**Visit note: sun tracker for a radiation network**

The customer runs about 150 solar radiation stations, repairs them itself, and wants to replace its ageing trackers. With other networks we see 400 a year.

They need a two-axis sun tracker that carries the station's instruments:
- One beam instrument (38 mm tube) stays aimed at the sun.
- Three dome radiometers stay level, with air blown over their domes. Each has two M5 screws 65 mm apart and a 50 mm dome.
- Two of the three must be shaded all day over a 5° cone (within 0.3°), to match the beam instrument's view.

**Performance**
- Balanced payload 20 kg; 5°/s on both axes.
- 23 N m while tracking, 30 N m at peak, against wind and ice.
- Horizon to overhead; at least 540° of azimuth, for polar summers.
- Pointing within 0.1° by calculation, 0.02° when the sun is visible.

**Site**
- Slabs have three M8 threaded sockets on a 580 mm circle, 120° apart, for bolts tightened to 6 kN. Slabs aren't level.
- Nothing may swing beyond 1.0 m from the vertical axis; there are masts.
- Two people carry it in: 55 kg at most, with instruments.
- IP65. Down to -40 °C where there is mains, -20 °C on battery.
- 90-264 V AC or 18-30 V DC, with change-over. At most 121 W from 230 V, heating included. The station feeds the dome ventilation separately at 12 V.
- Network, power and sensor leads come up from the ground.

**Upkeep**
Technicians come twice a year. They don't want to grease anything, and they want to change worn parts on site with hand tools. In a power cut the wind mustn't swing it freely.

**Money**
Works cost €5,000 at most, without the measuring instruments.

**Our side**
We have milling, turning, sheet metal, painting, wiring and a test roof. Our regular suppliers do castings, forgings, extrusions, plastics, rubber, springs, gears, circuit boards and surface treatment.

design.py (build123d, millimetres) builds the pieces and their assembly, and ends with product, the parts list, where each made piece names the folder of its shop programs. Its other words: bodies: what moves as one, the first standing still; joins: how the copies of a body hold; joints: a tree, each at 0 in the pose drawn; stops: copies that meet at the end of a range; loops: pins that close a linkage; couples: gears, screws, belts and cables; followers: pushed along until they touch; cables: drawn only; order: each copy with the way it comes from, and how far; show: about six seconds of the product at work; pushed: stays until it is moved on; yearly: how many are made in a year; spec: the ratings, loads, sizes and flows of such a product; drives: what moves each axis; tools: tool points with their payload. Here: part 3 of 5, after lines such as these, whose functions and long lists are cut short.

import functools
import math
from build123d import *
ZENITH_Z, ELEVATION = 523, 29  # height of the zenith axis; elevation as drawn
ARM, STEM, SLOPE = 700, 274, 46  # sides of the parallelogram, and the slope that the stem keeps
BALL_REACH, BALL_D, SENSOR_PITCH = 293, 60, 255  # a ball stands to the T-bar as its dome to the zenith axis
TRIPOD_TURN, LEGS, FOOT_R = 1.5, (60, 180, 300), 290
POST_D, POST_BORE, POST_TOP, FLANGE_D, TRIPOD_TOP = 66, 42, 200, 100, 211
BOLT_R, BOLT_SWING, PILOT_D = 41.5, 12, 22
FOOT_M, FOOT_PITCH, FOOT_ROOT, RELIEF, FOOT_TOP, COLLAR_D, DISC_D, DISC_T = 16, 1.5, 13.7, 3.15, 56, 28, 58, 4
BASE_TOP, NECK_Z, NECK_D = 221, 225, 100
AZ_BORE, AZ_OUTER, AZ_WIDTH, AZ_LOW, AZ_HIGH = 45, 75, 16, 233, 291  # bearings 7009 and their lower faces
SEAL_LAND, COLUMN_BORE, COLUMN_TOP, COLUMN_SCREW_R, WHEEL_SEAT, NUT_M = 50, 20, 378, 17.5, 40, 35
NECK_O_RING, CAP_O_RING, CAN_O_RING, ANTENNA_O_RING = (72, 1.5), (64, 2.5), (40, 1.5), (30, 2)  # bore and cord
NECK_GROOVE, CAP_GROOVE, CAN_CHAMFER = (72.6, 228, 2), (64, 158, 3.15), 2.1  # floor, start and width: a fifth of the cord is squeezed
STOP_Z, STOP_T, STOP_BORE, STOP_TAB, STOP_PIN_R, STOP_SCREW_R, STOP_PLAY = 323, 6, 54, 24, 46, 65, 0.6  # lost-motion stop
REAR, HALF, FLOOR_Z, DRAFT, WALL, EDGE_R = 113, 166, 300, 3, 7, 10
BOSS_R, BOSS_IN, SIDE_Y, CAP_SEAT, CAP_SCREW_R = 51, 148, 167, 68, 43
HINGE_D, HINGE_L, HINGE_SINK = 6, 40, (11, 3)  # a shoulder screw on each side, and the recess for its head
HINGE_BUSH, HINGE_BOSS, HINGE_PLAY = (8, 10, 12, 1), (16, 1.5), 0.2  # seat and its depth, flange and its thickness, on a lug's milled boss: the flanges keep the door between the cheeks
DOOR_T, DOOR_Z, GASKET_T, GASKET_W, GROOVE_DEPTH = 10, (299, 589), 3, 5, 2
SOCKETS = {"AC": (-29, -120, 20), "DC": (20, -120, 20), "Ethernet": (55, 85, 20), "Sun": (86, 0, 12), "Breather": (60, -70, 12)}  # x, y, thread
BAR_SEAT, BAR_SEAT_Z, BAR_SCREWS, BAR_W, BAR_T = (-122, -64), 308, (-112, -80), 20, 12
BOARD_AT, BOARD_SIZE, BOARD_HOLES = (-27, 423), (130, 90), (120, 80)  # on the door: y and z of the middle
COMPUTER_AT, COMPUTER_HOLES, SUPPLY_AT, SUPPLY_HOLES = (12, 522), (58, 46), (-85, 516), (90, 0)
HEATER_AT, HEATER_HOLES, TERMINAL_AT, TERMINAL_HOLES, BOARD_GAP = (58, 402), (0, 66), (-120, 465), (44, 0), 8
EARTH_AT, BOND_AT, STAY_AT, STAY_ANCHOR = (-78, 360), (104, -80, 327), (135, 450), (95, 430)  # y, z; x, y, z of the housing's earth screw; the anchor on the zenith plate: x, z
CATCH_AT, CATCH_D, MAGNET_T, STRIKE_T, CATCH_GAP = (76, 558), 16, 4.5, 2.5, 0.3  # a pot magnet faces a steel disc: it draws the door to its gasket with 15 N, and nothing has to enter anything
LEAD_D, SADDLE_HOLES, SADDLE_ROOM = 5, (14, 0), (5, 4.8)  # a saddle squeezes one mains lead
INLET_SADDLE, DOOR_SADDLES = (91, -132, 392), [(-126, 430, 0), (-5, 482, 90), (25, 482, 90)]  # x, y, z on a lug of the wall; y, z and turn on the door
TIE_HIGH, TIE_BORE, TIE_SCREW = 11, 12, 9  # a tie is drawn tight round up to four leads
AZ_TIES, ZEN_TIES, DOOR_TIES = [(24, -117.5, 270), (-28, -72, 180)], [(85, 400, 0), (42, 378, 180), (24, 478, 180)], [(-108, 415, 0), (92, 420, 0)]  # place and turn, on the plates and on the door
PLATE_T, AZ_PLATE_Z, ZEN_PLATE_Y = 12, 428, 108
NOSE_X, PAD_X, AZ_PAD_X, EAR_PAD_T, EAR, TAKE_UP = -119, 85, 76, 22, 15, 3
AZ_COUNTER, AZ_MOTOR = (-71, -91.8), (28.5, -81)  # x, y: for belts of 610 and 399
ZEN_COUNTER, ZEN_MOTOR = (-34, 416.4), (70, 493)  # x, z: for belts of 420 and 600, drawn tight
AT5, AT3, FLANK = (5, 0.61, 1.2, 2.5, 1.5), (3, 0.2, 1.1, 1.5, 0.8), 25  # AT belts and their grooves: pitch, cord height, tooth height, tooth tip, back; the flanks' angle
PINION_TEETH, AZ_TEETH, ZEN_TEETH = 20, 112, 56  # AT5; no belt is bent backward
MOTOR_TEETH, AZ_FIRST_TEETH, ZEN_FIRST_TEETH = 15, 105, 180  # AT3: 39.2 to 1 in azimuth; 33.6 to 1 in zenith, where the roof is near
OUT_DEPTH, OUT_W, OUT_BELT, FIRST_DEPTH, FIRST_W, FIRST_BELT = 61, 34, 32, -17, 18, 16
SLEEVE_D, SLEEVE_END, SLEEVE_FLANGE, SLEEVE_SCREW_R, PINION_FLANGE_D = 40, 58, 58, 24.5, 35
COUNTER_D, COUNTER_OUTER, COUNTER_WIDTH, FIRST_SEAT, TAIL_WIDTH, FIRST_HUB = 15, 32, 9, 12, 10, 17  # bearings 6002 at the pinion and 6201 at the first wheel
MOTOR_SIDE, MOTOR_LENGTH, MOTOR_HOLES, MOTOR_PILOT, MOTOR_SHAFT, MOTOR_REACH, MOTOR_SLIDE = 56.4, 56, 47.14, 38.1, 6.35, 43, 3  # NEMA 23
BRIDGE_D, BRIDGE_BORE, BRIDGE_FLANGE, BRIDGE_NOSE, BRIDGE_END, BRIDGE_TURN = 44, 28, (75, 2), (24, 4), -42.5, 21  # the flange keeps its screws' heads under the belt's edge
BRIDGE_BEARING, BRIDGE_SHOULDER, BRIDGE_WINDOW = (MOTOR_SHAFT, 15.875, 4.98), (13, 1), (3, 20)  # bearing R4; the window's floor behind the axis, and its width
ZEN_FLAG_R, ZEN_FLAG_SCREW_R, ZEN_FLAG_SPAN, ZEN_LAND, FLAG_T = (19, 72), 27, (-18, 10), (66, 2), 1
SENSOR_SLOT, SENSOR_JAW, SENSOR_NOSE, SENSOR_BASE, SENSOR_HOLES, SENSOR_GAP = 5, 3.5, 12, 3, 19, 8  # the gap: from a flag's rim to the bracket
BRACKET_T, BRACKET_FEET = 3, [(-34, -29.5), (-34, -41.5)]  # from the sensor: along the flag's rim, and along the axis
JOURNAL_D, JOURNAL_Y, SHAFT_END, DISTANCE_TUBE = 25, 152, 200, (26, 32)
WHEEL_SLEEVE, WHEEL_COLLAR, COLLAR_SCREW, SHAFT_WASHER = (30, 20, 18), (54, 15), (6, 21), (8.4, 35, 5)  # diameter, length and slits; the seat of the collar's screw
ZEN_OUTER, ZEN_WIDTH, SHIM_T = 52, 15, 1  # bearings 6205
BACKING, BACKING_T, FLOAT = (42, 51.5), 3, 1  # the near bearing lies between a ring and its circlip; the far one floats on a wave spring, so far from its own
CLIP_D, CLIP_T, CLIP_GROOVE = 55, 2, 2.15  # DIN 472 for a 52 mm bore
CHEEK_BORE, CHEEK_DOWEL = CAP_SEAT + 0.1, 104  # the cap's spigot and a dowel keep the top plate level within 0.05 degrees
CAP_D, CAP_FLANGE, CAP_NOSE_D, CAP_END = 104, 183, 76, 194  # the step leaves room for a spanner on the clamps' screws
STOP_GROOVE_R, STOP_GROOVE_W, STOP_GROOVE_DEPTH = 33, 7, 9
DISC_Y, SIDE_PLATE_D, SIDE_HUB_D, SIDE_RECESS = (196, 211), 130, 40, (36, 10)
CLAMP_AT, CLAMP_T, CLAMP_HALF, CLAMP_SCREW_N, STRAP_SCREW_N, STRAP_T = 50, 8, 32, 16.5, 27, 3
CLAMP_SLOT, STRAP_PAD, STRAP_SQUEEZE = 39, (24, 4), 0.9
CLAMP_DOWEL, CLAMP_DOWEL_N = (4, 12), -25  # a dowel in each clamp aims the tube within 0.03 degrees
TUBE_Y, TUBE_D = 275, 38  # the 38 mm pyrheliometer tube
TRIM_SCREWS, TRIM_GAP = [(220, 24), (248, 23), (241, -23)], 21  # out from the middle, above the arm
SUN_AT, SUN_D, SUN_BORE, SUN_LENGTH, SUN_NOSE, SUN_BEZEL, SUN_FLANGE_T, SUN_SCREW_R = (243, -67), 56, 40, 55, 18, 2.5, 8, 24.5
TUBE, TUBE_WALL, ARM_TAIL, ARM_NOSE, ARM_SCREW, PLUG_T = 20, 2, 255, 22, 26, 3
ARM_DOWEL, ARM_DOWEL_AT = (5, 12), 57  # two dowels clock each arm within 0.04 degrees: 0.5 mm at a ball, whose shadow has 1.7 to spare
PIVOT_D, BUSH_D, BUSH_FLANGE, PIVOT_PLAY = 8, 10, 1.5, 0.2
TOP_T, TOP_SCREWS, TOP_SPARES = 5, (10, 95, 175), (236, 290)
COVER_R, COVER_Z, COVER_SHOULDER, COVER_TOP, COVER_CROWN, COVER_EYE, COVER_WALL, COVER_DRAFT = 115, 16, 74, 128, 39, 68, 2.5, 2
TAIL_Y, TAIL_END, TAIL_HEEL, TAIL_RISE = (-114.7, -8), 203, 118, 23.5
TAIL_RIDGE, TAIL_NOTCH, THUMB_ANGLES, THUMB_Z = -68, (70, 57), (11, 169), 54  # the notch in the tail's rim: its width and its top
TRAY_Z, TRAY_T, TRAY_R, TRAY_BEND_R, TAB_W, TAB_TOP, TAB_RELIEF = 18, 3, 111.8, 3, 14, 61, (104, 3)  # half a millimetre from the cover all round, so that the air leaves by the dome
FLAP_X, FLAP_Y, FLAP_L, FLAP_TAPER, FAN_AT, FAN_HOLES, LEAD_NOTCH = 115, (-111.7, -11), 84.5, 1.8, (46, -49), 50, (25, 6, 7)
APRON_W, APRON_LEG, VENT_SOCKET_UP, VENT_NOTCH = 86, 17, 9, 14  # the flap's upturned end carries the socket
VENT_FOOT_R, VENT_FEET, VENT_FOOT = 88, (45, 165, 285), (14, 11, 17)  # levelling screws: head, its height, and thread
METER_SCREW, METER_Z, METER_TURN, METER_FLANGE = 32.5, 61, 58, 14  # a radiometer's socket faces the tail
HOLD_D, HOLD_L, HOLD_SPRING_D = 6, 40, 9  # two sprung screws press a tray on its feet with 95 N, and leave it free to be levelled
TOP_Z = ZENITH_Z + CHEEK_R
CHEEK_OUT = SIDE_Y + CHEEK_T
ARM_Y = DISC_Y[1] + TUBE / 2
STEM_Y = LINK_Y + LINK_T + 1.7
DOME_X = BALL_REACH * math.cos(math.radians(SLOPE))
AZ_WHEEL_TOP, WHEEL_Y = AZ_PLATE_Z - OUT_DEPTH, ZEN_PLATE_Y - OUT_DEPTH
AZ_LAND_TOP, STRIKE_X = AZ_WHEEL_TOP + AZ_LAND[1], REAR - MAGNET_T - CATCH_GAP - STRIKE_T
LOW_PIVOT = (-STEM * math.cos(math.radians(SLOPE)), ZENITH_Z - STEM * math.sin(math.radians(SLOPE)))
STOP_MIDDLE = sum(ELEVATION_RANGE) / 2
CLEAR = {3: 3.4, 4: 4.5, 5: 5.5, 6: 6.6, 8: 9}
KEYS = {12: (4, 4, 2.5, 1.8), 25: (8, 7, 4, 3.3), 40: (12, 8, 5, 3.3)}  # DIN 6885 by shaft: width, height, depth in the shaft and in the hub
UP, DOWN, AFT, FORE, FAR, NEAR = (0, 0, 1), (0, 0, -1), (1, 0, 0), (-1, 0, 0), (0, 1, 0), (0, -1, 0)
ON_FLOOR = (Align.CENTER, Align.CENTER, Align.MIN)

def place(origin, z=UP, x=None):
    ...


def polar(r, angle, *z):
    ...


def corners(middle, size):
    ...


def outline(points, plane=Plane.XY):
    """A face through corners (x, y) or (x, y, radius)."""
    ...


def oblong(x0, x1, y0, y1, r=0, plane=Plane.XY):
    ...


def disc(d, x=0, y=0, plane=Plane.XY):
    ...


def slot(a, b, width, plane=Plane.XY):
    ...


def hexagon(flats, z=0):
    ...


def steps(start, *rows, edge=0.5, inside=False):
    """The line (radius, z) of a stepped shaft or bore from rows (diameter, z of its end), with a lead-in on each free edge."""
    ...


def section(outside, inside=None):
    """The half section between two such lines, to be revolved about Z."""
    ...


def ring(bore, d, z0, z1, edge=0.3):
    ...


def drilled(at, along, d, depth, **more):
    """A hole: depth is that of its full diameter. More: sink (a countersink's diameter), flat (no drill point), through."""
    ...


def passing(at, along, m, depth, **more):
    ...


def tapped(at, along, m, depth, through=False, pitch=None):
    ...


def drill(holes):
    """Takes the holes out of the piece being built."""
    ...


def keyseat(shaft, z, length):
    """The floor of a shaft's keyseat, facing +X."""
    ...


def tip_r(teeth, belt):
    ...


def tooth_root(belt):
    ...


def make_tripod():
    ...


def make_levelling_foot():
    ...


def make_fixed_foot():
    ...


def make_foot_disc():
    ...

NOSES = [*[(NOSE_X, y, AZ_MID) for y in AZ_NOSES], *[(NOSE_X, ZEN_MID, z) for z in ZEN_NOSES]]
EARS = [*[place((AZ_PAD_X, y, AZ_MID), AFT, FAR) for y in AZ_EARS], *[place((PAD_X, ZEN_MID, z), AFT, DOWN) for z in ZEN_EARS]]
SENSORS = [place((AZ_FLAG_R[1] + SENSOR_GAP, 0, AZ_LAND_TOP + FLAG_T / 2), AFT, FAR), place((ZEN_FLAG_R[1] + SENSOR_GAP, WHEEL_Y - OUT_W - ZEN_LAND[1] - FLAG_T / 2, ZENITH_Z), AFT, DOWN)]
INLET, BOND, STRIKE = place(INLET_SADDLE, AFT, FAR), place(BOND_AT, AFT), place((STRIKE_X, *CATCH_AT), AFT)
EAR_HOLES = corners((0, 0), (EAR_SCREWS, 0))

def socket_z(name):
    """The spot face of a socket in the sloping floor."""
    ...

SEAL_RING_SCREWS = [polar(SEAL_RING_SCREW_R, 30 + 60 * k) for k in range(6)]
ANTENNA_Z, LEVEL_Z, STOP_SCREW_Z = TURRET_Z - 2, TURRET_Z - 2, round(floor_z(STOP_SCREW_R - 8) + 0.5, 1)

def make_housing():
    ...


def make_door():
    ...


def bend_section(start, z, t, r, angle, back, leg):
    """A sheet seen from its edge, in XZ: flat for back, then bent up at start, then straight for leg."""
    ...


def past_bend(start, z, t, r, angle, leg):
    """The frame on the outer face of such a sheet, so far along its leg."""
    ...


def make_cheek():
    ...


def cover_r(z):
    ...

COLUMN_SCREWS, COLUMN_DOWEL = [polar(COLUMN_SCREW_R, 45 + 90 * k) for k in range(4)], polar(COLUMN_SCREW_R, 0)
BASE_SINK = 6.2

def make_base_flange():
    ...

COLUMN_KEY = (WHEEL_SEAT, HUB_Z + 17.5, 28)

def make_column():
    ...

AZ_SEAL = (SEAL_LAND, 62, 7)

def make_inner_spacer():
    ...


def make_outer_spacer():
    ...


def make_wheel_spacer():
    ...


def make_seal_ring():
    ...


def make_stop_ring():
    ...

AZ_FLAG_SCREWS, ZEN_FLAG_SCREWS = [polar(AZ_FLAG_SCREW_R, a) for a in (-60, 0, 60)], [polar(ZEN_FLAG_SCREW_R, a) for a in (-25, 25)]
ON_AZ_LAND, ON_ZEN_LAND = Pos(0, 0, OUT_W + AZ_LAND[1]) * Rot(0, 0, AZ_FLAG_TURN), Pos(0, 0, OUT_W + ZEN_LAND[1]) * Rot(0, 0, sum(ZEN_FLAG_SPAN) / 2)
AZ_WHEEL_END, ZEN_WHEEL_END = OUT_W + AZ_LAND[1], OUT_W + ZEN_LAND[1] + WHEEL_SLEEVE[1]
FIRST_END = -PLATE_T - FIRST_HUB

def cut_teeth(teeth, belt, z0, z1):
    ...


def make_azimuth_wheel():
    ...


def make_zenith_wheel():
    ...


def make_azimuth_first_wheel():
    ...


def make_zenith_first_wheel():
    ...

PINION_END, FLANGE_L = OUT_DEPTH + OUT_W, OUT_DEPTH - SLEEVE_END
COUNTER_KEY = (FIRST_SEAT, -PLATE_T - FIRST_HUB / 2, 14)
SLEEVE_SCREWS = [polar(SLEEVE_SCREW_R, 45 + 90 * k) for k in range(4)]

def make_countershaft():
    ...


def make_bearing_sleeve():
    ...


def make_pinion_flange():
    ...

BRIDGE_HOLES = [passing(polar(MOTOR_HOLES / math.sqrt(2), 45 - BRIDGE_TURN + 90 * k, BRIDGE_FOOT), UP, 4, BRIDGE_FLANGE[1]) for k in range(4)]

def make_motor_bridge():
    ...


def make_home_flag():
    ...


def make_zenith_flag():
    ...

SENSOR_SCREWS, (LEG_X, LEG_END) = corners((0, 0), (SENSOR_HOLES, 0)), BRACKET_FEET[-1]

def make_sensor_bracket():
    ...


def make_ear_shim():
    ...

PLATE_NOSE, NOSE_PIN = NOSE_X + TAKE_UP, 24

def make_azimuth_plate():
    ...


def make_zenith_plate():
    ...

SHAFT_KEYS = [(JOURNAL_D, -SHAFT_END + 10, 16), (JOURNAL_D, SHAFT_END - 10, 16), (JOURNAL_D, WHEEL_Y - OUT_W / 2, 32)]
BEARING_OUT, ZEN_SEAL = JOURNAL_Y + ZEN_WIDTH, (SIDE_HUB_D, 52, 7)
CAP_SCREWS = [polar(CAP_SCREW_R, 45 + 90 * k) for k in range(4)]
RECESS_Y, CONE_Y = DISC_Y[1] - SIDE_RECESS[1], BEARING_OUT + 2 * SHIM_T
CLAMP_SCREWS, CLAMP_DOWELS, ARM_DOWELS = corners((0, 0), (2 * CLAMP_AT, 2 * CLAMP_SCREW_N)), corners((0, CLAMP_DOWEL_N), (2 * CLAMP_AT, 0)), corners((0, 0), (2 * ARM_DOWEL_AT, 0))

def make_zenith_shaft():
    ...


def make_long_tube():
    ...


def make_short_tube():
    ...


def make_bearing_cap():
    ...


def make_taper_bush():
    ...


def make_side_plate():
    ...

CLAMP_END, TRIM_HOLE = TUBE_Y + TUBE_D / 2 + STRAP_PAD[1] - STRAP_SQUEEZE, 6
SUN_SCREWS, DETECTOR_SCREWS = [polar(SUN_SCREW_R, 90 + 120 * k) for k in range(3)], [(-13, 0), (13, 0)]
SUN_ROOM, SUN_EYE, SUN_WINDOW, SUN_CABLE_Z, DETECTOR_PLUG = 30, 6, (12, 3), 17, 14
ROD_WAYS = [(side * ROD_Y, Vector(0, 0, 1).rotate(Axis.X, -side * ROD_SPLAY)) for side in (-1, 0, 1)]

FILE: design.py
# ---- The ventilator's tray: two tabs for the cover, and a flap for the fan
TAB_ANGLE, TRAY_OUT, TAB_UNDER, CLINCH_HOLES = 90 + COVER_DRAFT, TRAY_T + TRAY_BEND_R, COVER_WALL + 0.25, {4: 5.4, 6: 8.7}
TAB_BEND = cover_r(TRAY_Z + TRAY_OUT) - TAB_UNDER - TRAY_OUT
TAB_LEG, APRON_ANGLE, FLAP_MIDDLE = TAB_TOP - TRAY_Z - TRAY_OUT, TAB_ANGLE - TAIL_RISE, sum(FLAP_Y) / 2
ON_FLAP = past_bend(FLAP_X, TRAY_Z, TRAY_T, TRAY_BEND_R, TAIL_RISE, 0) * Pos(0, 0, TRAY_T)
ON_VENT_SOCKET = ON_FLAP * past_bend(FLAP_L, -TRAY_T, TRAY_T, TRAY_BEND_R, APRON_ANGLE, VENT_SOCKET_UP) * Pos(0, FLAP_MIDDLE) * Rot(180, 0, 0)
ON_THUMBS = [Rot(0, 0, a) * Pos(cover_r(THUMB_Z), 0, THUMB_Z) * Rot(0, 90 - COVER_DRAFT, 0) for a in THUMB_ANGLES]
FAN_SCREWS, PILLARS = corners(FAN_AT, (FAN_HOLES, FAN_HOLES)), [polar(METER_SCREW, METER_TURN + a) for a in (0, 180)]
FLAP_CUTS = [disc(57, *FAN_AT), *[disc(CLEAR[4], *p) for p in FAN_SCREWS]]
TRAY_CUTS = [*[disc(CLEAR[HOLD_D], side * METER_SCREW, 0) for side in (-1, 1)], *[disc(CLEAR[5], *p) for p in PILLARS]]
TRAY_HOLES = [*[drilled(polar(VENT_FOOT_R, a, TRAY_Z + TRAY_T), DOWN, CLINCH_HOLES[6], TRAY_T, through=True) for a in VENT_FEET],
              *[drilled((at * Pos(0, 0, -TAB_UNDER)).position, -Plane(at).z_dir, CLINCH_HOLES[4], TRAY_T, through=True) for at in ON_THUMBS],
              tapped(ON_VENT_SOCKET.position, -Plane(ON_VENT_SOCKET).z_dir, 8, TRAY_T, True, 1)]


def tray_floor():
    """Its reliefs free the tabs for bending."""
    (root, wide), half = TAB_RELIEF, TAB_W / 2
    with BuildSketch() as floor:
        Circle(TRAY_R)
        add([Rot(0, 0, a) * oblong(root, TRAY_R + 1, -half - wide, half + wide) for a in THUMB_ANGLES], mode=Mode.SUBTRACT)
    return floor.sketch.face()


def flap_face():
    """It narrows as the cover does; the radiometer's lead leaves by the notch."""
    x, wide, deep = LEAD_NOTCH
    with BuildSketch() as flap:
        add(outline([(0, FLAP_Y[0]), (FLAP_L, FLAP_Y[0] + FLAP_TAPER), (FLAP_L, FLAP_Y[1] - FLAP_TAPER), (0, FLAP_Y[1])]))
        add(slot((x, FLAP_Y[0] - wide), (x, FLAP_Y[0] + deep - wide / 2), wide), mode=Mode.SUBTRACT)
        add(FLAP_CUTS, mode=Mode.SUBTRACT)
    return flap.sketch.face()

def make_ventilator_tray():
    flap = flap_face()
    with BuildPart() as tray:
        extrude(Pos(0, 0, TRAY_Z) * tray_floor(), TRAY_T, dir=UP)
        extrude(Pos(0, FLAP_Y[0]) * bend_section(FLAP_X, TRAY_Z, TRAY_T, TRAY_BEND_R, TAIL_RISE, FLAP_X, 0.01), FLAP_Y[1] - FLAP_Y[0], dir=FAR)
        extrude(ON_FLAP * flap, TRAY_T, dir=-Plane(ON_FLAP).z_dir)
        extrude(ON_FLAP * Pos(0, FLAP_MIDDLE) * bend_section(FLAP_L, -TRAY_T, TRAY_T, TRAY_BEND_R, APRON_ANGLE, 1, APRON_LEG), APRON_W / 2, both=True)
        for a in THUMB_ANGLES:
            extrude(Rot(0, 0, a) * bend_section(TAB_BEND, TRAY_Z, TRAY_T, TRAY_BEND_R, TAB_ANGLE, 10, TAB_LEG), TAB_W / 2, both=True)
        extrude(TRAY_CUTS, TRAY_Z + TRAY_T, mode=Mode.SUBTRACT)
        drill(TRAY_HOLES)
    return tray.part


# ---- The driver board, about its middle, seen from inside the housing
BOARD_T, PLUG_ROW, VH_PITCH, VH_HOLE = 1.6, 0.5, 3.96, 1.7  # the supplies come in by JST VH headers
PLUGS = {"J1": (2, 50, 26), "J2": (2, 50, 38), "J3": (4, 30, 39), "J4": (4, -46, 39), "J5": (3, 16.5, 39), "J6": (3, -31, 39), "J7": (6, -15, 39), "J8": (5, 2.75, 39), "J9": (3, -22, -39)}  # poles, x, y
PLUG_NAMES = {2: "Supply plug", 3: "Three-pole plug", 4: "Four-pole plug", 5: "Five-pole plug", 6: "Six-pole plug"}  # only the motors have four poles, and only the computer five
PLUG_HIGH = {2: 16.5, 3: 9.8, 4: 9.8, 5: 9.8, 6: 9.8}


def make_driver_board():
    with BuildPart() as board:
        with BuildSketch():
            Rectangle(*BOARD_SIZE)
            with GridLocations(*BOARD_HOLES, 2, 2):
                Circle(1.6, mode=Mode.SUBTRACT)
            with Locations(*((x, y + PLUG_ROW) for poles, x, y in PLUGS.values() if poles == 2)), GridLocations(VH_PITCH, 0, 2, 1):
                Circle(VH_HOLE / 2, mode=Mode.SUBTRACT)
        extrude(amount=BOARD_T)
    return board.part


SPRING_D, SPRING_WIRE, TRIM_WASHER_T, TRIM_NUT_T = 8.5, 1.2, 1, 3.2
SPRING_L = TRIM_GAP - 2 * TRIM_WASHER_T - TRIM_NUT_T


def make_trim_spring():
    with BuildPart() as spring:
        revolve(section(*ring(SPRING_D - 2 * SPRING_WIRE, SPRING_D, 0, SPRING_L, 0)), Axis.Z)
    return spring.part


HOLD_SPRING_L, PILLAR_L = HOLD_L - TRAY_Z - TRAY_T, METER_Z - TRAY_Z - TRAY_T


def make_tray_spring():
    with BuildPart() as spring:
        revolve(section(*ring(HOLD_SPRING_D - 2 * SPRING_WIRE, HOLD_SPRING_D, 0, HOLD_SPRING_L, 0)), Axis.Z)
    return spring.part


# ---- Bought parts, modelled by their outside
HEADS = {3: (5.5, 2.5, 5.7, 1.65, 2), 4: (7, 3, 7.6, 2.2, 2.5), 5: (8.5, 4, 9.5, 2.75, 3), 6: (10, 5, 10.5, 3.3, 4), 8: (13, 6, 14, 4.4, 5)}  # cap head and key; button head, its height and key


def turned(outside, inside=None, key=None):
    """A round part; key: flats, top and depth of a hexagon socket."""
    with BuildPart() as part:
        revolve(section(outside, inside), Axis.Z)
        if key:
            extrude(hexagon(key[0], key[1]), -key[2], mode=Mode.SUBTRACT)
    return part.part


def shank(m, length, top=0):
    return [(m * 0.39, -length), (m / 2, -length + min(m * 0.12, 0.6)), (m / 2, top)]


@functools.cache
def cap_screw(m, length):
    d, key = HEADS[m][:2]
    return turned([*shank(m, length), (d / 2, 0), (d / 2, 0.9 * m), (0.45 * d, m)], key=(key, m, 0.55 * m))


@functools.cache
def button_screw(m, length):
    d, high, key = HEADS[m][2:]
    return turned([*shank(m, length), (d / 2, 0), (d / 2, 0.15 * high), (0.42 * d, 0.62 * high, 0.5 * high), (key * 0.62, high)], key=(key, high, 0.6 * high))


@functools.cache
def countersunk_screw(m, length):
    return turned([*shank(m, length, -0.62 * m), (1.12 * m, 0)], key=(HEADS[m][4], 0, 0.44 * m))


@functools.cache
def set_screw(m, length):
    return turned(shank(m, length), key=(m / 2, 0, 0.4 * length))


@functools.cache
def hexagon_screw(m, length, flats, high):
    with BuildPart() as screw:
        extrude(hexagon(flats), high)
        revolve(section(shank(m, length)), Axis.Z)
    return screw.part


@functools.cache
def shoulder_screw(d, length):
    """ISO 7379; the shoulder ends at z = 0."""
    m, threaded, head, high, key = {6: (5, 9.5, 10, 4.5, 3), 8: (6, 11, 13, 5.5, 4)}[d]
    r, top = d / 2 - 0.02, length + high
    return turned([*shank(m, threaded), (r, 0), (r, length), (head / 2, length), (head / 2, top - 0.6), (head / 2 - 0.6, top)], key=(key, top, 0.6 * high))


@functools.cache
def washer(bore, d, t):
    return turned(*ring(bore, d, 0, t, 0))


@functools.cache
def dowel(d, length):
    return turned(steps(0, (d, length), edge=0.4))


@functools.cache
def nut(m, flats, high, collar=0):
    with BuildPart() as part:
        extrude(hexagon(flats), high)
        if collar:
            revolve(section([(flats * 0.47, high), (flats * 0.4, high + collar)]), Axis.Z)
        drill([drilled((0, 0, 0), UP, m, high + collar, through=True)])
    return part.part


@functools.cache
def post(length):
    """A hexagon spacer with an M3 stud below and an M3 thread above."""
    with BuildPart() as part:
        extrude(hexagon(5.5), length)
        revolve(section(shank(3, 5)), Axis.Z)
        drill([drilled((0, 0, length), DOWN, 3, 6, flat=True)])
    return part.part


@functools.cache
def parallel_key(shaft, length):
    with BuildPart() as key:
        extrude(keyseat(shaft, 0, length), KEYS[shaft][1], dir=AFT)
    return key.part


@functools.cache
def bearing(bore, d, width):
    """Inner and outer ring."""
    split = bore + 0.32 * (d - bore)
    return turned(*ring(bore, split, 0, width)), turned(*ring(split + 0.2, d, 0, width))


def make_wave_spring():
    """Three waves, drawn a tenth into the bearing and into the cap."""
    sheet = 0.5
    middle = (BACKING_T - FLOAT - sheet) / 2
    wave = lambda d: Edge.make_spline([Vector(polar(d / 2, a, middle + (middle + 0.1) * math.cos(math.radians(3 * a)))) for a in range(0, 360, 10)], periodic=True, parameters=list(range(37)))
    with BuildPart() as spring:
        add(Solid.extrude(Face.make_surface_from_curves(wave(BACKING[0]), wave(BACKING[1])), (0, 0, sheet)))
    return spring.part


def make_circlip():
    with BuildPart() as clip:
        extrude(disc(CLIP_D), -CLIP_T)
        extrude([disc(CLIP_D - 7, 1), oblong(20, 30, -4, 4)], CLIP_T, dir=DOWN, mode=Mode.SUBTRACT)
    return clip.part


def o_ring(bore, cord):
    with BuildPart() as seal:
        Torus((bore + cord) / 2, cord / 2)
    return seal.part


def lip_seal(shaft, seat, width):
    r, d = shaft / 2, seat + 0.25
    with BuildPart() as seal:
        revolve(outline([(r + 0.6, 0), (d / 2, 0), (d / 2, width), (d / 2 - 1.5, width), (d / 2 - 1.5, 1.5), (r + 2, 1.5), (r + 2, width - 1), (r + 0.6, width - 1), (r - 0.4, width - 2), (r + 0.6, 2)], Plane.XZ), Axis.Z)
    return seal.part


def make_lock_nut():
    with BuildPart() as lock:
        revolve(section([(22, 0), (26, 2.3), (26, 8)], steps(0, (NUT_M, 8), inside=True)), Axis.Z)
        with PolarLocations(26, 4):
            Box(4, 5, 20, mode=Mode.SUBTRACT)
    return lock.part


def belt(wheels, kind, width):
    """A closed belt round wheels (centre, radius), anticlockwise. Teeth are drawn on the free runs only."""
    def loop(out):
        radii = [r + out for _, r in wheels]
        runs = []
        for k in range(len(wheels)):
            a, b, ra, rb = Vector(*wheels[k - 1][0]), Vector(*wheels[k][0]), radii[k - 1], radii[k]
            n = (b - a).normalized().rotate(Axis.Z, -math.degrees(math.acos((ra - rb) / (b - a).length)))
            runs.append((a + n * ra, b + n * rb))
        return runs

    def wire(runs):
        edges = []
        for (p, q), (s, _) in zip(runs, runs[1:] + runs[:1]):
            edges += [Edge.make_line(p, q), Edge.make_tangent_arc(q, q - p, s)]
        return Wire(edges)

    teeth = []
    for p, q in loop(0):
        u = (q - p).normalized()
        for k in range(int((q - p).length / kind[0])):
            at, n, top, foot = p + u * (k + 0.5) * kind[0], Vector(-u.Y, u.X), kind[3] / 2, tooth_root(kind) / 2
            if all((at + n * kind[2] - Vector(*c)).length > r + 1 for c, r in wheels):
                teeth.append(outline([tuple(at + u * s + n * h)[:2] for s, h in ((-foot, -0.1), (foot, -0.1), (top, kind[2]), (-top, kind[2]))]))
    with BuildPart() as band:
        extrude(Face(wire(loop(kind[4])), [wire(loop(0))]), width, dir=UP)
        extrude(teeth, width, dir=UP)
    return band.part


def make_motor():
    with BuildPart() as motor:
        h = MOTOR_SIDE / 2
        extrude(oblong(-h, h, -h, h, 4), 8)
        extrude(outline([(x, y) for a in range(0, 360, 90) for x, y, _ in (Vector(h, -19).rotate(Axis.Z, a), Vector(h, 19).rotate(Axis.Z, a))]), MOTOR_LENGTH)
        extrude(disc(MOTOR_PILOT), -1.6)
        extrude(oblong(-8, 8, -h - 7, -h, plane=Plane.XY.offset(MOTOR_LENGTH - 14)), 10)  # keyed plug
        drill([drilled((0, 0, -1.6), UP, MOTOR_SHAFT + 0.1, 41.6, flat=True), *[drilled((x, y, 0), UP, 4, 8, flat=True) for x, y in corners((0, 0), (MOTOR_HOLES, MOTOR_HOLES))]])
    return motor.part


PULLEY_END, PULLEY_HUB, PULLEY_SET, SHAFT_FLAT = FIRST_DEPTH - FIRST_W - 1, FIRST_DEPTH + 8, FIRST_DEPTH + 4, MOTOR_SHAFT / 2 - 0.5


def make_motor_shaft():
    with BuildPart() as shaft:
        revolve(section(steps(-MOTOR_REACH, (MOTOR_SHAFT, 39.9), edge=0.3)), Axis.Z)
        extrude(oblong(SHAFT_FLAT, 5, -5, 5, plane=Plane.XY.offset(PULLEY_SET)), 6, both=True, mode=Mode.SUBTRACT)
    return shaft.part


def make_motor_pulley():
    with BuildPart() as pulley:
        z0, z1 = FIRST_DEPTH - FIRST_W, FIRST_DEPTH
        revolve(section(steps(PULLEY_END, (18, z0), (2 * tip_r(MOTOR_TEETH, AT3), z1), (18, PULLEY_HUB), edge=0), steps(PULLEY_END, (MOTOR_SHAFT + 0.02, PULLEY_HUB), edge=0.3, inside=True)), Axis.Z)
        cut_teeth(MOTOR_TEETH, AT3, z0, z1)
        drill([drilled((9, 0, PULLEY_SET), FORE, 3, 7, flat=True)])
    return pulley.part


def make_home_sensor():
    """Its back lies at z = 0, and its jaws reach toward -Z."""
    half = SENSOR_SLOT / 2 + SENSOR_JAW
    with BuildPart() as sensor:
        extrude(oblong(-13, 13, -half, half, 2), -SENSOR_BASE)
        extrude(oblong(-4, 4, -half, half), -SENSOR_NOSE)
        extrude(oblong(-4, 4, -SENSOR_SLOT / 2, SENSOR_SLOT / 2, plane=Plane.XY.offset(-SENSOR_BASE)), -SENSOR_NOSE, mode=Mode.SUBTRACT)
        drill([drilled((x, y, 0), DOWN, 3.2, SENSOR_BASE, through=True) for x, y in SENSOR_SCREWS])
    return sensor.part


def make_wheel_collar():
    (d, width), (seat, r) = WHEEL_COLLAR, COLLAR_SCREW
    with BuildPart() as collar:
        revolve(section(*ring(WHEEL_SLEEVE[0], d, -width / 2, width / 2)), Axis.Z)
        extrude(oblong(-1, 1, 0, d), width, both=True, mode=Mode.SUBTRACT)
        drill([drilled((seat, r, 0), AFT, 10.5, d / 2, flat=True), passing((seat, r, 0), FORE, 6, seat), drilled((0, r, 0), FORE, 6, d / 2, through=True)])
    return collar.part


def countersunk_disc(high):
    """The catch's magnet, or its strike."""
    with BuildPart() as part:
        revolve(section(steps(0, (CATCH_D, high), edge=0.3)), Axis.Z)
        drill([passing((0, 0, high), DOWN, 3, high, sink=6.8)])
    return part.part


def make_strap_pad():
    with BuildPart() as rubber:
        extrude(oblong(-CLAMP_T / 2, CLAMP_T / 2, -STRAP_PAD[0] / 2, STRAP_PAD[0] / 2), -STRAP_PAD[1])
    return rubber.part


def panel_part(m, inside, *rows):
    """A socket or vent: a thread toward -Z, and rows (diameter, z) on the outside."""
    return turned(steps(-inside, (m, 0), *rows, edge=0.8))


def power_socket(length):
    with BuildPart() as socket:
        revolve(section(steps(-10, (20, 0), (30, 5), (27, 8), (30, length - 2), (8, length), edge=0.8)), Axis.Z)
        with Locations((0, 0, length)), PolarLocations(15.6, 10):
            Cylinder(2, 2 * (length - 9), mode=Mode.SUBTRACT)
    return socket.part


def make_network_socket():
    with BuildPart() as socket:
        revolve(section(steps(-10, (20, 0), (31, 4), (26, 39), (22, 43), edge=0.8)), Axis.Z)
        with BuildSketch(Plane.XY.offset(7)):
            RegularPolygon(15.5, 8)
        extrude(amount=28)
        extrude([oblong(-a, a, -b, b, plane=Plane.XY.offset(43)) for a, b in ((3, 0.6), (0.6, 3))], -1.5, mode=Mode.SUBTRACT)
    return socket.part


def make_gps_antenna():
    inner, outer, deep = ANTENNA_O_RING[0] / 2 - 0.2, ANTENNA_O_RING[0] / 2 + 1.2 * ANTENNA_O_RING[1], 0.75 * ANTENNA_O_RING[1]
    return turned([(6, -12), (6, 0), (inner, 0), (inner, deep), (outer, deep), (outer, 0), (21, 0), (21, 6), (20.2, 6), (20.2, 7), (20.8, 7), (20.5, 17.5, 3)])


def flanged_box(size, holes, flange):
    """A supply, heater or terminal block: a case between two ears."""
    with BuildPart() as case:
        Box(*size, align=ON_FLOOR)
        Box(*flange, 2, align=ON_FLOOR)
        drill([passing((x, y, 0), UP, 3, 2) for x, y in corners((0, 0), holes)])
    return case.part


def make_cable_saddle():
    with BuildPart() as saddle:
        add(flanged_box((SADDLE_ROOM[0] + 3, 8, SADDLE_ROOM[1] + 1.5), SADDLE_HOLES, (SADDLE_HOLES[0] + 6, 8)))
        Box(SADDLE_ROOM[0], 12, SADDLE_ROOM[1], align=ON_FLOOR, mode=Mode.SUBTRACT)
    return saddle.part


def make_cable_tie():
    """On its screwed mount; the leads run along Y."""
    with BuildPart() as tie:
        extrude(oblong(-4.5, 4.5, -TIE_SCREW - 4, 4, 2), 2)
        extrude(oblong(-4.5, 4.5, -4, 4, 2), TIE_HIGH - TIE_BORE / 2 - 0.3)
        extrude(Face(disc(TIE_BORE + 2.4, 0, TIE_HIGH, Plane.XZ).outer_wire(), [disc(TIE_BORE, 0, TIE_HIGH, Plane.XZ).outer_wire()]), 1.8, both=True)
        drill([passing((0, -TIE_SCREW, 0), UP, 3, 2)])
    return tie.part


def make_computer():
    with BuildPart() as computer:
        Box(COMPUTER_HOLES[0] + 8, COMPUTER_HOLES[1] + 8, BOARD_T, align=ON_FLOOR)
        for x, y, size in ((0, 2, (20, 20, 7)), (-22, 0, (21, 16, 15)), (23, 6, (14, 12, 5)), (4, -22, (14, 6, 10))):  # heat sink, network socket, GPS module, plug
            with Locations((x, y)):
                Box(*size, align=ON_FLOOR)
        drill([drilled((x, y, 0), UP, 3.2, BOARD_T, through=True) for x, y in corners((0, 0), COMPUTER_HOLES)])
    return computer.part


@functools.cache
def plug(poles):
    """A header with its keyed plug: at 3.96 mm for the supplies, else at 2.5."""
    header, housing = ((7.9, 8.5, 3.2), (7.9, 7)) if poles == 2 else ((2.5 * poles + 2.4, 5.75, 7), (2.5 * poles + 0.7, 4.1))
    with BuildPart() as part:
        Box(*header, align=ON_FLOOR)
        Box(*housing, PLUG_HIGH[poles], align=ON_FLOOR)
    return part.part


def make_lamp():
    return turned([(2.9, 0), (2.9, 1), (2.5, 1), (2.5, DOOR_T + 2, 2.4), (0.05, DOOR_T + 2)])


def make_tube_plug():
    with BuildPart() as cap:
        inside = TUBE / 2 - TUBE_WALL + 0.04
        extrude(oblong(-TUBE / 2, TUBE / 2, -TUBE / 2, TUBE / 2, 1), PLUG_T)
        chamfer(cap.faces().sort_by(Axis.Z)[-1].edges(), 0.8)
        extrude(oblong(-inside, inside, -inside, inside, 1), -9)
    return cap.part


def make_bush():
    return turned(steps(-4, (BUSH_D + 0.04, 0), (15, BUSH_FLANGE), edge=0.2), steps(-4, (PIVOT_D + 0.04, BUSH_FLANGE), edge=0.2, inside=True))


def make_hinge_bush():
    seat, deep, flange, t = HINGE_BUSH
    return turned(steps(-deep, (seat + 0.04, 0), (flange, t), edge=0.2), steps(-deep, (HINGE_D + 0.04, t), edge=0.3, inside=True))


def clinch_nut(m, d, high):
    return turned(steps(-0.9, (CLINCH_HOLES[m], 0), (d, high), edge=0), steps(-0.9, (m, high), edge=0, inside=True))


def make_ventilator_foot():
    head, high, length = VENT_FOOT
    return turned(steps(0, (head, high), (6, high + length)), key=(3, high + length, 3))


def make_shoulder_washer():
    return turned(steps(-2, (TRIM_HOLE - 0.1, 0), (9, TRIM_WASHER_T), edge=0), steps(-2, (4.3, TRIM_WASHER_T), edge=0, inside=True))


def make_detector():
    with BuildPart() as detector:
        revolve(section(steps(0, (SUN_BORE - 0.1, 4), (14, 11), edge=0.3)), Axis.Z)
        extrude(oblong(-5, 5, -DETECTOR_PLUG, 5 - DETECTOR_PLUG), SUN_CABLE_Z + 3, dir=UP)  # keyed plug
        drill([passing((x, y, 0), UP, 3, 4) for x, y in DETECTOR_SCREWS])
    return detector.part


HOOD_Z, HEAD_D, HEAD_END = 101, 55, 120


def make_pyrheliometer():
    with BuildPart() as body:
        line = [(34, -123), (36, -121), (36, -105), (38, -104), (38, -94), (23, -64), (TUBE_D / 2, -62), (TUBE_D / 2, HOOD_Z - 5), (38, HOOD_Z - 5), (38, HOOD_Z), (HEAD_D / 2, HOOD_Z), (HEAD_D / 2, HEAD_END)]
        revolve(section(line), Axis.Z)
        extrude(disc(16, 0, 14, Plane.XY.offset(-123)), -25)  # signal socket
        extrude(disc(22, 0, -14, Plane.XY.offset(-123)), -8)  # drying cartridge
        drill([drilled((0, 0, HEAD_END), DOWN, 26, 1, flat=True), drilled((0, 0, HEAD_END), DOWN, 18, 3, flat=True),
               *[drilled(polar(21, 30 + 120 * k, HEAD_END), DOWN, 6, 1.5, flat=True) for k in range(3)], drilled((*polar(33, 60), HOOD_Z), DOWN, 1.5, 5, through=True)])
    return body.part


def make_rain_hood():
    with BuildPart() as hood:
        revolve(section(*ring(HEAD_D, HEAD_D + 2, HOOD_Z, 176, 0)), Axis.Z)
        for side in (-1, 1):
            extrude(oblong(side * 2, side * 4, -HEAD_D / 2 - 10, -HEAD_D / 2 - 0.2, plane=Plane.XY.offset(HOOD_Z)), 14, dir=UP)
        extrude(outline([(-45, 121), (-19, 121, 20), (9, 175, 24), (45, 175), (45, 190), (-45, 190)], Plane.YZ), 40, both=True, mode=Mode.SUBTRACT)
        extrude(oblong(-2, 2, -45, 0, plane=Plane.XY.offset(HOOD_Z)), 40, mode=Mode.SUBTRACT)
        drill([drilled((-4, -HEAD_D / 2 - 5.5, HOOD_Z + 7), AFT, 4, 8, through=True)])
    return hood.part


def make_radiometer():
    with BuildPart() as body:
        revolve(section([(39, METER_Z), (39, METER_Z + METER_FLANGE), (27, METER_Z + METER_FLANGE), (27, COVER_TOP - 1), (26, COVER_TOP)]), Axis.Z)
        extrude(disc(16, 0, METER_Z + 26, Plane.XZ), 44)  # signal socket
        extrude(disc(11, 0, 33, Plane.XY.offset(METER_Z + METER_FLANGE)), 4)  # bubble level
        drill([passing((side * METER_SCREW, 0, METER_Z), UP, 5, METER_FLANGE) for side in (-1, 1)])
    return body.part


def make_glass_dome():
    with BuildPart() as dome:
        with Locations((0, 0, 1)):
            Sphere(25)
            Sphere(23, mode=Mode.SUBTRACT)
            Sphere(15)
            Sphere(13, mode=Mode.SUBTRACT)
        split(bisect_by=Plane.XY)
        extrude(Face(Wire.make_circle(24), [Wire.make_circle(14)]), 0.6, dir=UP)
    return dome.part


def make_silicon_window():
    with BuildPart() as window:
        with Locations((0, 0, -30)):
            Sphere(37)
        split(bisect_by=Plane.XY)
    return window.part


def make_fan():
    with BuildPart() as fan:
        extrude(oblong(-30, 30, -30, 30, 4), 25)
        extrude(Face(Wire.make_circle(28.5), [Wire.make_circle(14)]), 25, dir=UP, mode=Mode.SUBTRACT)
        with Locations((0, 0, 12.5)), PolarLocations(21, 7):
            Box(16, 1.2, 18, rotation=(35, 0, 0))
        drill([drilled((x, y, 0), UP, 4, 25, through=True) for x, y in corners((0, 0), (FAN_HOLES, FAN_HOLES))])
    return fan.part


def make_fan_heater():
    with BuildPart() as heater:
        extrude(oblong(-30, 30, -30, 30, 4), 5)
        extrude(disc(56), 5, mode=Mode.SUBTRACT)
        with GridLocations(10, 1, 5, 1):
            Box(1.5, 58, 5, align=ON_FLOOR)
        drill([passing((x, y, 0), UP, 4, 5) for x, y in corners((0, 0), (FAN_HOLES, FAN_HOLES))])
    return heater.part


def make_fan_filter():
    with BuildPart() as grille:
        extrude(oblong(-30, 30, -30, 30, 4), 4)
        with GridLocations(6, 1, 7, 1):
            Box(4, 42, 10, mode=Mode.SUBTRACT)
        drill([passing((x, y, 0), UP, 4, 4) for x, y in corners((0, 0), (FAN_HOLES, FAN_HOLES))])
    return grille.part


# ---- Where the copies stand
TRIPOD = Rot(0, 0, TRIPOD_TURN)
FEET = [TRIPOD * Pos(*polar(FOOT_R, leg)) for leg in LEGS]
ZENITH = Pos(0, 0, ZENITH_Z) * Rot(0, ELEVATION, 0)  # the sun lies toward its -X
TIP = (ZENITH * Pos(-ARM, 0, 0)).position
T_BAR = Pos(TIP) * Rot(0, 90 - SLOPE, 0)
LINK = Pos(LOW_PIVOT[0], 0, LOW_PIVOT[1]) * Rot(0, ELEVATION, 0)
OUTWARD = [place((0, 0, 0), way, AFT) for way in (NEAR, FAR)]
SIDES = [ZENITH * out for out in OUTWARD]
CAPS = [Pos(0, 0, ZENITH_Z) * Rot(0, STOP_MIDDLE, 0) * out for out in OUTWARD]
SHAFT = ZENITH * OUTWARD[1]
SUNWARD = ZENITH * place((0, 0, 0), FORE, NEAR)
CLAMPS = [SUNWARD * Pos(0, 0, side * CLAMP_AT - CLAMP_T / 2) for side in (1, -1)]
STRAPS = [at * place((CLAMP_END, 0, CLAMP_T / 2), AFT, UP) for at in CLAMPS]
PYRHELIOMETER = SUNWARD * Pos(TUBE_Y, 0, 0)
TRIMS = [CLAMPS[0] * Pos(x, y) for x, y in TRIM_SCREWS]
FLANGE_Z = CLAMP_T + TRIM_GAP
SUN = CLAMPS[0] * Pos(*SUN_AT, FLANGE_Z + SUN_FLANGE_T)
CLINCHED = [at * Pos(0, 0, -TAB_UNDER - TRAY_T) * Rot(180, 0, 0) for at in ON_THUMBS]
ARMS = [ZENITH * Pos(0, side * ARM_Y, 0) for side in (-1, 1)]
RODS = [T_BAR * place((0, y, 0), way, AFT) for y, way in ROD_WAYS[::2]]
FLIP = Rot(180, 0, 0)
ARM_PIVOTS = [Pos(TIP) * out for out in OUTWARD]
LINK_PIVOTS = [LINK * place((-ARM, STEM_Y, 0), NEAR), LINK * place((0, BAR_W / 2, 0), FAR)]  # on the face that takes the screw
AZ_DRIVE = lambda p: place((*p, AZ_PLATE_Z), DOWN, AFT)
ZEN_DRIVE = lambda p: place((p[0], ZEN_PLATE_Y, p[1]), NEAR, AFT)
COUNTERS = [AZ_DRIVE(AZ_COUNTER), ZEN_DRIVE(ZEN_COUNTER)]
MOTORS = [AZ_DRIVE(AZ_MOTOR) * Rot(0, 0, -90), ZEN_DRIVE(ZEN_MOTOR)]
BRIDGES = [at * Rot(0, 0, BRIDGE_TURN) for at in (AZ_DRIVE(AZ_MOTOR), ZEN_DRIVE(ZEN_MOTOR))]
AZ_WHEEL_AT, ZEN_WHEEL_AT = Pos(0, 0, AZ_WHEEL_TOP - OUT_W), ZENITH * place((0, WHEEL_Y, 0), NEAR, AFT)
AZ_FLAG, ZEN_FLAG = TRIPOD * AZ_WHEEL_AT * ON_AZ_LAND, ZEN_WHEEL_AT * ON_ZEN_LAND
COLLAR = Pos(0, WHEEL_Y - ZEN_WHEEL_END + WHEEL_COLLAR[1] / 2, ZENITH_Z) * OUTWARD[0]
BEHIND_PLATE = Pos(0, 0, -PLATE_T) * FLIP
DOOR = place((REAR, 0, 0), AFT, FAR)
INSIDE = lambda p, gap=0: place((REAR - gap, *p), FORE, NEAR)
BOARD, COMPUTER = INSIDE(BOARD_AT, BOARD_GAP), INSIDE(COMPUTER_AT, BOARD_GAP)
PLATE_TIES = [*[AZ_DRIVE(p) * Rot(0, 0, 180 - turn) for *p, turn in AZ_TIES], *[ZEN_DRIVE(p) * Rot(0, 0, turn) for *p, turn in ZEN_TIES]]
TIES = PLATE_TIES + [INSIDE(p) * Rot(0, 0, -turn) for *p, turn in DOOR_TIES]
SADDLES = [*[INSIDE(p) * Rot(0, 0, turn) for *p, turn in DOOR_SADDLES], INLET]
LUG_T, STAY_EYES = 1.4, [ZEN_DRIVE(STAY_ANCHOR) * BEHIND_PLATE, INSIDE(STAY_AT)]
UNDER = {name: place((x, y, socket_z(name)), DOWN) for name, (x, y, _) in SOCKETS.items()}
VENTS = [Pos(DOME_X, k * SENSOR_PITCH, TOP_Z + TOP_T) for k in (-1, 0, 1)]
METERS = [at * Rot(0, 0, METER_TURN) for at in VENTS]
EDGEWISE = lambda y: place((0, y, 0), NEAR, AFT)  # for what is drawn as seen from the near side
plugs = lambda poles: [BOARD * Pos(x, y, BOARD_T) for n, x, y in PLUGS.values() if n == poles]
pinion_r, pulley_r = tip_r(PINION_TEETH, AT5), tip_r(MOTOR_TEETH, AT3)
AZ_OUT_WHEELS = [(AZ_COUNTER, pinion_r), ((0, 0), tip_r(AZ_TEETH, AT5))]
ZEN_OUT_WHEELS = [(ZEN_COUNTER, pinion_r), ((0, ZENITH_Z), tip_r(ZEN_TEETH, AT5))]
AZ_FIRST_WHEELS = [(AZ_COUNTER, tip_r(AZ_FIRST_TEETH, AT3)), (AZ_MOTOR, pulley_r)]
ZEN_FIRST_WHEELS = [(ZEN_COUNTER, tip_r(ZEN_FIRST_TEETH, AT3)), (ZEN_MOTOR, pulley_r)]


def copies(part, places):
    return [at * part for at in places]


def at_holes(frame, points, z):
    return [frame * Pos(x, y, z) for x, y in points]


if __name__ == "__main__":
    assembly = Compound(children=[
        TRIPOD * make_tripod(),  # Tripod-1
        FEET[0] * Pos(0, 0, DISC_T) * make_fixed_foot(),  # Fixed foot-1
        *copies(make_levelling_foot(), [at * Pos(0, 0, DISC_T) for at in FEET[1:]]),  # Levelling foot
        *copies(make_foot_disc(), FEET),  # Foot disc
        TRIPOD * make_base_flange(),  # Base flange-1
        *copies(washer(6.4, 12, 1.6), [TRIPOD * place(polar(BOLT_R, leg, POST_TOP), DOWN) for leg in LEGS]),  # Tripod washer
        *copies(cap_screw(6, 22), [TRIPOD * place(polar(BOLT_R, leg, POST_TOP - 1.6), DOWN) for leg in LEGS]),  # Tripod bolt
        TRIPOD * make_column(),  # Column-1
        *copies(cap_screw(6, 16), [TRIPOD * place((x, y, TRIPOD_TOP + BASE_SINK), DOWN) for x, y in COLUMN_SCREWS]),  # Column screw
        TRIPOD * Pos(*COLUMN_DOWEL, BASE_TOP - 8) * dowel(5, 16),  # Column dowel-1
        TRIPOD * Pos(0, 0, COLUMN_KEY[1]) * parallel_key(WHEEL_SEAT, COLUMN_KEY[2]),  # Column key-1
        *copies(bearing(AZ_BORE, AZ_OUTER, AZ_WIDTH)[0], [Pos(0, 0, z) for z in (AZ_LOW, AZ_HIGH)]),  # Azimuth inner ring
        *copies(bearing(AZ_BORE, AZ_OUTER, AZ_WIDTH)[1], [Pos(0, 0, z) for z in (AZ_LOW, AZ_HIGH)]),  # Azimuth outer ring
        Location() * make_inner_spacer(),  # Inner spacer-1
        Location() * make_outer_spacer(),  # Outer spacer-1
        Location() * make_wheel_spacer(),  # Wheel spacer-1
        Location() * make_seal_ring(),  # Seal ring-1
        Pos(0, 0, NECK_GROOVE[1] + NECK_GROOVE[2] / 2) * o_ring(*NECK_O_RING),  # Neck O-ring-1
        Pos(0, 0, BASE_TOP + 2.5) * lip_seal(*AZ_SEAL),  # Azimuth seal-1
        *copies(countersunk_screw(3, 10), [place((x, y, BASE_TOP + 1.04), DOWN) for x, y in SEAL_RING_SCREWS]),  # Seal ring screw

        Pos(0, 0, STOP_Z) * make_stop_ring(),  # Stop ring-1
        TRIPOD * AZ_WHEEL_AT * make_azimuth_wheel(),  # Azimuth wheel-1
        TRIPOD * Pos(STOP_PIN_R, 0, STOP_Z + 1) * dowel(8, 40),  # Wheel stop pin-1
        Pos(0, 0, AZ_LAND_TOP) * make_lock_nut(),  # Lock nut-1
        Location() * make_housing(),  # Housing-1
        place((STOP_SCREW_R, 0, STOP_SCREW_Z), DOWN) * washer(8.7, 14, 1),  # Stop screw seal-1
        place((STOP_SCREW_R, 0, STOP_SCREW_Z - 1), DOWN) * cap_screw(8, 25),  # Stop screw-1
        Pos(0, 0, AZ_PLATE_Z) * make_azimuth_plate(),  # Azimuth plate-1
        EDGEWISE(ZEN_PLATE_Y + PLATE_T) * make_zenith_plate(),  # Zenith plate-1
        *copies(dowel(6, NOSE_PIN), [place(at, AFT) * Pos(0, 0, TAKE_UP - NOSE_PIN / 2) for at in NOSES]),  # Nose dowel
        *copies(cap_screw(5, 30), [p for at in EARS for p in at_holes(at, EAR_HOLES, TAKE_UP + EAR)]),  # Plate screw
        *copies(make_ear_shim(), EARS),  # Ear shim
        *copies(make_bearing_sleeve(), COUNTERS),  # Bearing sleeve
        *copies(cap_screw(4, 18), [at * BEHIND_PLATE * Pos(*p) for at in COUNTERS for p in SLEEVE_SCREWS]),  # Sleeve screw
        *copies(bearing(COUNTER_D, COUNTER_OUTER, COUNTER_WIDTH)[0], [at * Pos(0, 0, SLEEVE_END - COUNTER_WIDTH) for at in COUNTERS]),  # Counter inner ring
        *copies(bearing(COUNTER_D, COUNTER_OUTER, COUNTER_WIDTH)[1], [at * Pos(0, 0, SLEEVE_END - COUNTER_WIDTH) for at in COUNTERS]),  # Counter outer ring
        *copies(bearing(FIRST_SEAT, COUNTER_OUTER, TAIL_WIDTH)[0], [at * Pos(0, 0, -PLATE_T) for at in COUNTERS]),  # Tail inner ring
        *copies(bearing(FIRST_SEAT, COUNTER_OUTER, TAIL_WIDTH)[1], [at * Pos(0, 0, -PLATE_T) for at in COUNTERS]),  # Tail outer ring
        *copies(make_countershaft(), COUNTERS),  # Countershaft
        *copies(make_pinion_flange(), [at * end for at in COUNTERS for end in (Pos(0, 0, OUT_DEPTH) * FLIP, Pos(0, 0, PINION_END))]),  # Pinion flange
        *copies(parallel_key(FIRST_SEAT, COUNTER_KEY[2]), [at * Pos(0, 0, COUNTER_KEY[1]) for at in COUNTERS]),  # Counter key
        COUNTERS[0] * make_azimuth_first_wheel(),  # Azimuth first wheel-1
        COUNTERS[1] * make_zenith_first_wheel(),  # Zenith first wheel-1
        *copies(washer(5.3, 18, 1.2), [at * Pos(0, 0, FIRST_END - 1.2) for at in COUNTERS]),  # End washer
        *copies(button_screw(5, 10), [at * Pos(0, 0, FIRST_END - 1.2) * FLIP for at in COUNTERS]),  # End screw
        *copies(make_motor(), MOTORS),  # Motor
        *copies(make_motor_shaft(), MOTORS),  # Motor shaft
        *copies(make_motor_pulley(), MOTORS),  # Motor pulley
        *copies(set_screw(3, 6), [at * place((SHAFT_FLAT + 6, 0, PULLEY_SET), AFT) for at in MOTORS]),  # Pulley screw
        *copies(make_motor_bridge(), BRIDGES),  # Motor bridge
        *copies(bearing(*BRIDGE_BEARING)[0], [at * Pos(0, 0, BRIDGE_END) for at in BRIDGES]),  # Bridge inner ring
        *copies(bearing(*BRIDGE_BEARING)[1], [at * Pos(0, 0, BRIDGE_END) for at in BRIDGES]),  # Bridge outer ring
        *copies(button_screw(4, 20), [at * Pos(hole["at"]) * FLIP for at in BRIDGES for hole in BRIDGE_HOLES]),  # Motor screw
        Pos(0, 0, AZ_WHEEL_TOP - (OUT_W + OUT_BELT) / 2) * belt(AZ_OUT_WHEELS, AT5, OUT_BELT),  # Azimuth belt-1
        EDGEWISE(WHEEL_Y - (OUT_W - OUT_BELT) / 2) * belt(ZEN_OUT_WHEELS, AT5, OUT_BELT),  # Zenith belt-1
        Pos(0, 0, AZ_PLATE_Z - FIRST_DEPTH + (FIRST_W - FIRST_BELT) / 2) * belt(AZ_FIRST_WHEELS, AT3, FIRST_BELT),  # Azimuth first belt-1
        EDGEWISE(ZEN_PLATE_Y - FIRST_DEPTH + (FIRST_W + FIRST_BELT) / 2) * belt(ZEN_FIRST_WHEELS, AT3, FIRST_BELT),  # Zenith first belt-1
        *copies(make_sensor_bracket(), SENSORS),  # Sensor bracket
        *copies(cap_screw(4, 10), [p for at in SENSORS for p in at_holes(at, BRACKET_FEET, BRACKET_T)]),  # Bracket screw
        *copies(make_home_sensor(), SENSORS),  # Home sensor
        *copies(button_screw(3, 6), [p * FLIP for at in SENSORS for p in at_holes(at, SENSOR_SCREWS, -SENSOR_BASE)]),  # Sensor screw
        AZ_FLAG * make_home_flag(),  # Home flag-1
        ZEN_FLAG * make_zenith_flag(),  # Zenith flag-1
        *copies(button_screw(3, 8), at_holes(AZ_FLAG, AZ_FLAG_SCREWS, FLAG_T) + at_holes(ZEN_FLAG, ZEN_FLAG_SCREWS, FLAG_T)),  # Flag screw
        SHAFT * make_zenith_shaft(),  # Zenith shaft-1
        ZEN_WHEEL_AT * make_zenith_wheel(),  # Zenith wheel-1
        COLLAR * make_wheel_collar(),  # Wheel collar-1
        COLLAR * place((*COLLAR_SCREW, 0), AFT) * cap_screw(6, 18),  # Collar screw-1
        SHAFT * Pos(0, 0, SHAFT_KEYS[2][1]) * parallel_key(JOURNAL_D, SHAFT_KEYS[2][2]),  # Wheel key-1
        SHAFT * make_long_tube(),  # Long tube-1
        SHAFT * make_short_tube(),  # Short tube-1
        *copies(make_cheek(), [Pos(0, 0, ZENITH_Z) * EDGEWISE(y) for y in (-SIDE_Y, CHEEK_OUT)]),  # Cheek
        *copies(dowel(5, 16), [place((CHEEK_DOWEL, side * (SIDE_Y - 8.5), ZENITH_Z), (0, side, 0)) for side in (-1, 1)]),  # Cheek dowel
        *copies(make_bearing_cap(), CAPS),  # Bearing cap
        *copies(cap_screw(5, 25), [p for at in CAPS for p in at_holes(at, CAP_SCREWS, CAP_FLANGE)]),  # Cap screw
        *copies(bearing(JOURNAL_D, ZEN_OUTER, ZEN_WIDTH)[0], [at * Pos(0, 0, JOURNAL_Y + k * FLOAT) for k, at in enumerate(SIDES)]),  # Zenith inner ring
        *copies(bearing(JOURNAL_D, ZEN_OUTER, ZEN_WIDTH)[1], [at * Pos(0, 0, JOURNAL_Y + k * FLOAT) for k, at in enumerate(CAPS)]),  # Zenith outer ring
        *copies(make_circlip(), [at * Pos(0, 0, JOURNAL_Y) for at in CAPS]),  # Circlip
        CAPS[0] * Pos(0, 0, BEARING_OUT) * washer(*BACKING, BACKING_T),  # Backing ring-1
        CAPS[1] * Pos(0, 0, BEARING_OUT + FLOAT) * make_wave_spring(),  # Wave spring-1
        *copies(o_ring(*CAP_O_RING), [at * Pos(0, 0, CAP_GROOVE[1] + CAP_GROOVE[2] / 2) for at in CAPS]),  # Cap O-ring
        *copies(lip_seal(*ZEN_SEAL), [at * Pos(0, 0, CAP_END) * FLIP for at in CAPS]),  # Zenith seal
        *copies(washer(JOURNAL_D + 0.1, 32, SHIM_T), [SIDES[0] * Pos(0, 0, BEARING_OUT), *(at * Pos(0, 0, BEARING_OUT + SHIM_T) for at in SIDES)]),  # Shim ring
        *copies(parallel_key(JOURNAL_D, SHAFT_KEYS[0][2]), [SHAFT * Pos(0, 0, key[1]) for key in SHAFT_KEYS[:2]]),  # Side key
        *copies(make_taper_bush(), SIDES),  # Taper bush
        *copies(make_side_plate(), SIDES),  # Side plate
        *copies(dowel(*ARM_DOWEL), [p for at in SIDES for p in at_holes(at, ARM_DOWELS, DISC_Y[1] + TUBE_WALL - ARM_DOWEL[1])]),  # Arm dowel
        *copies(dowel(*CLAMP_DOWEL), at_holes(SIDES[0], CLAMP_DOWELS, DISC_Y[1] - CLAMP_DOWEL[1] / 2)),  # Clamp dowel
        *copies(dowel(6, 18), [at * Pos(0, STOP_GROOVE_R, DISC_Y[0] - 8) for at in SIDES]),  # Zenith stop pin
        *copies(washer(*SHAFT_WASHER), [at * Pos(0, 0, RECESS_Y) for at in SIDES]),  # Shaft washer
        *copies(button_screw(8, 20), [at * Pos(0, 0, RECESS_Y + SHAFT_WASHER[2]) for at in SIDES]),  # Shaft screw
        DOOR * make_door(),  # Door-1
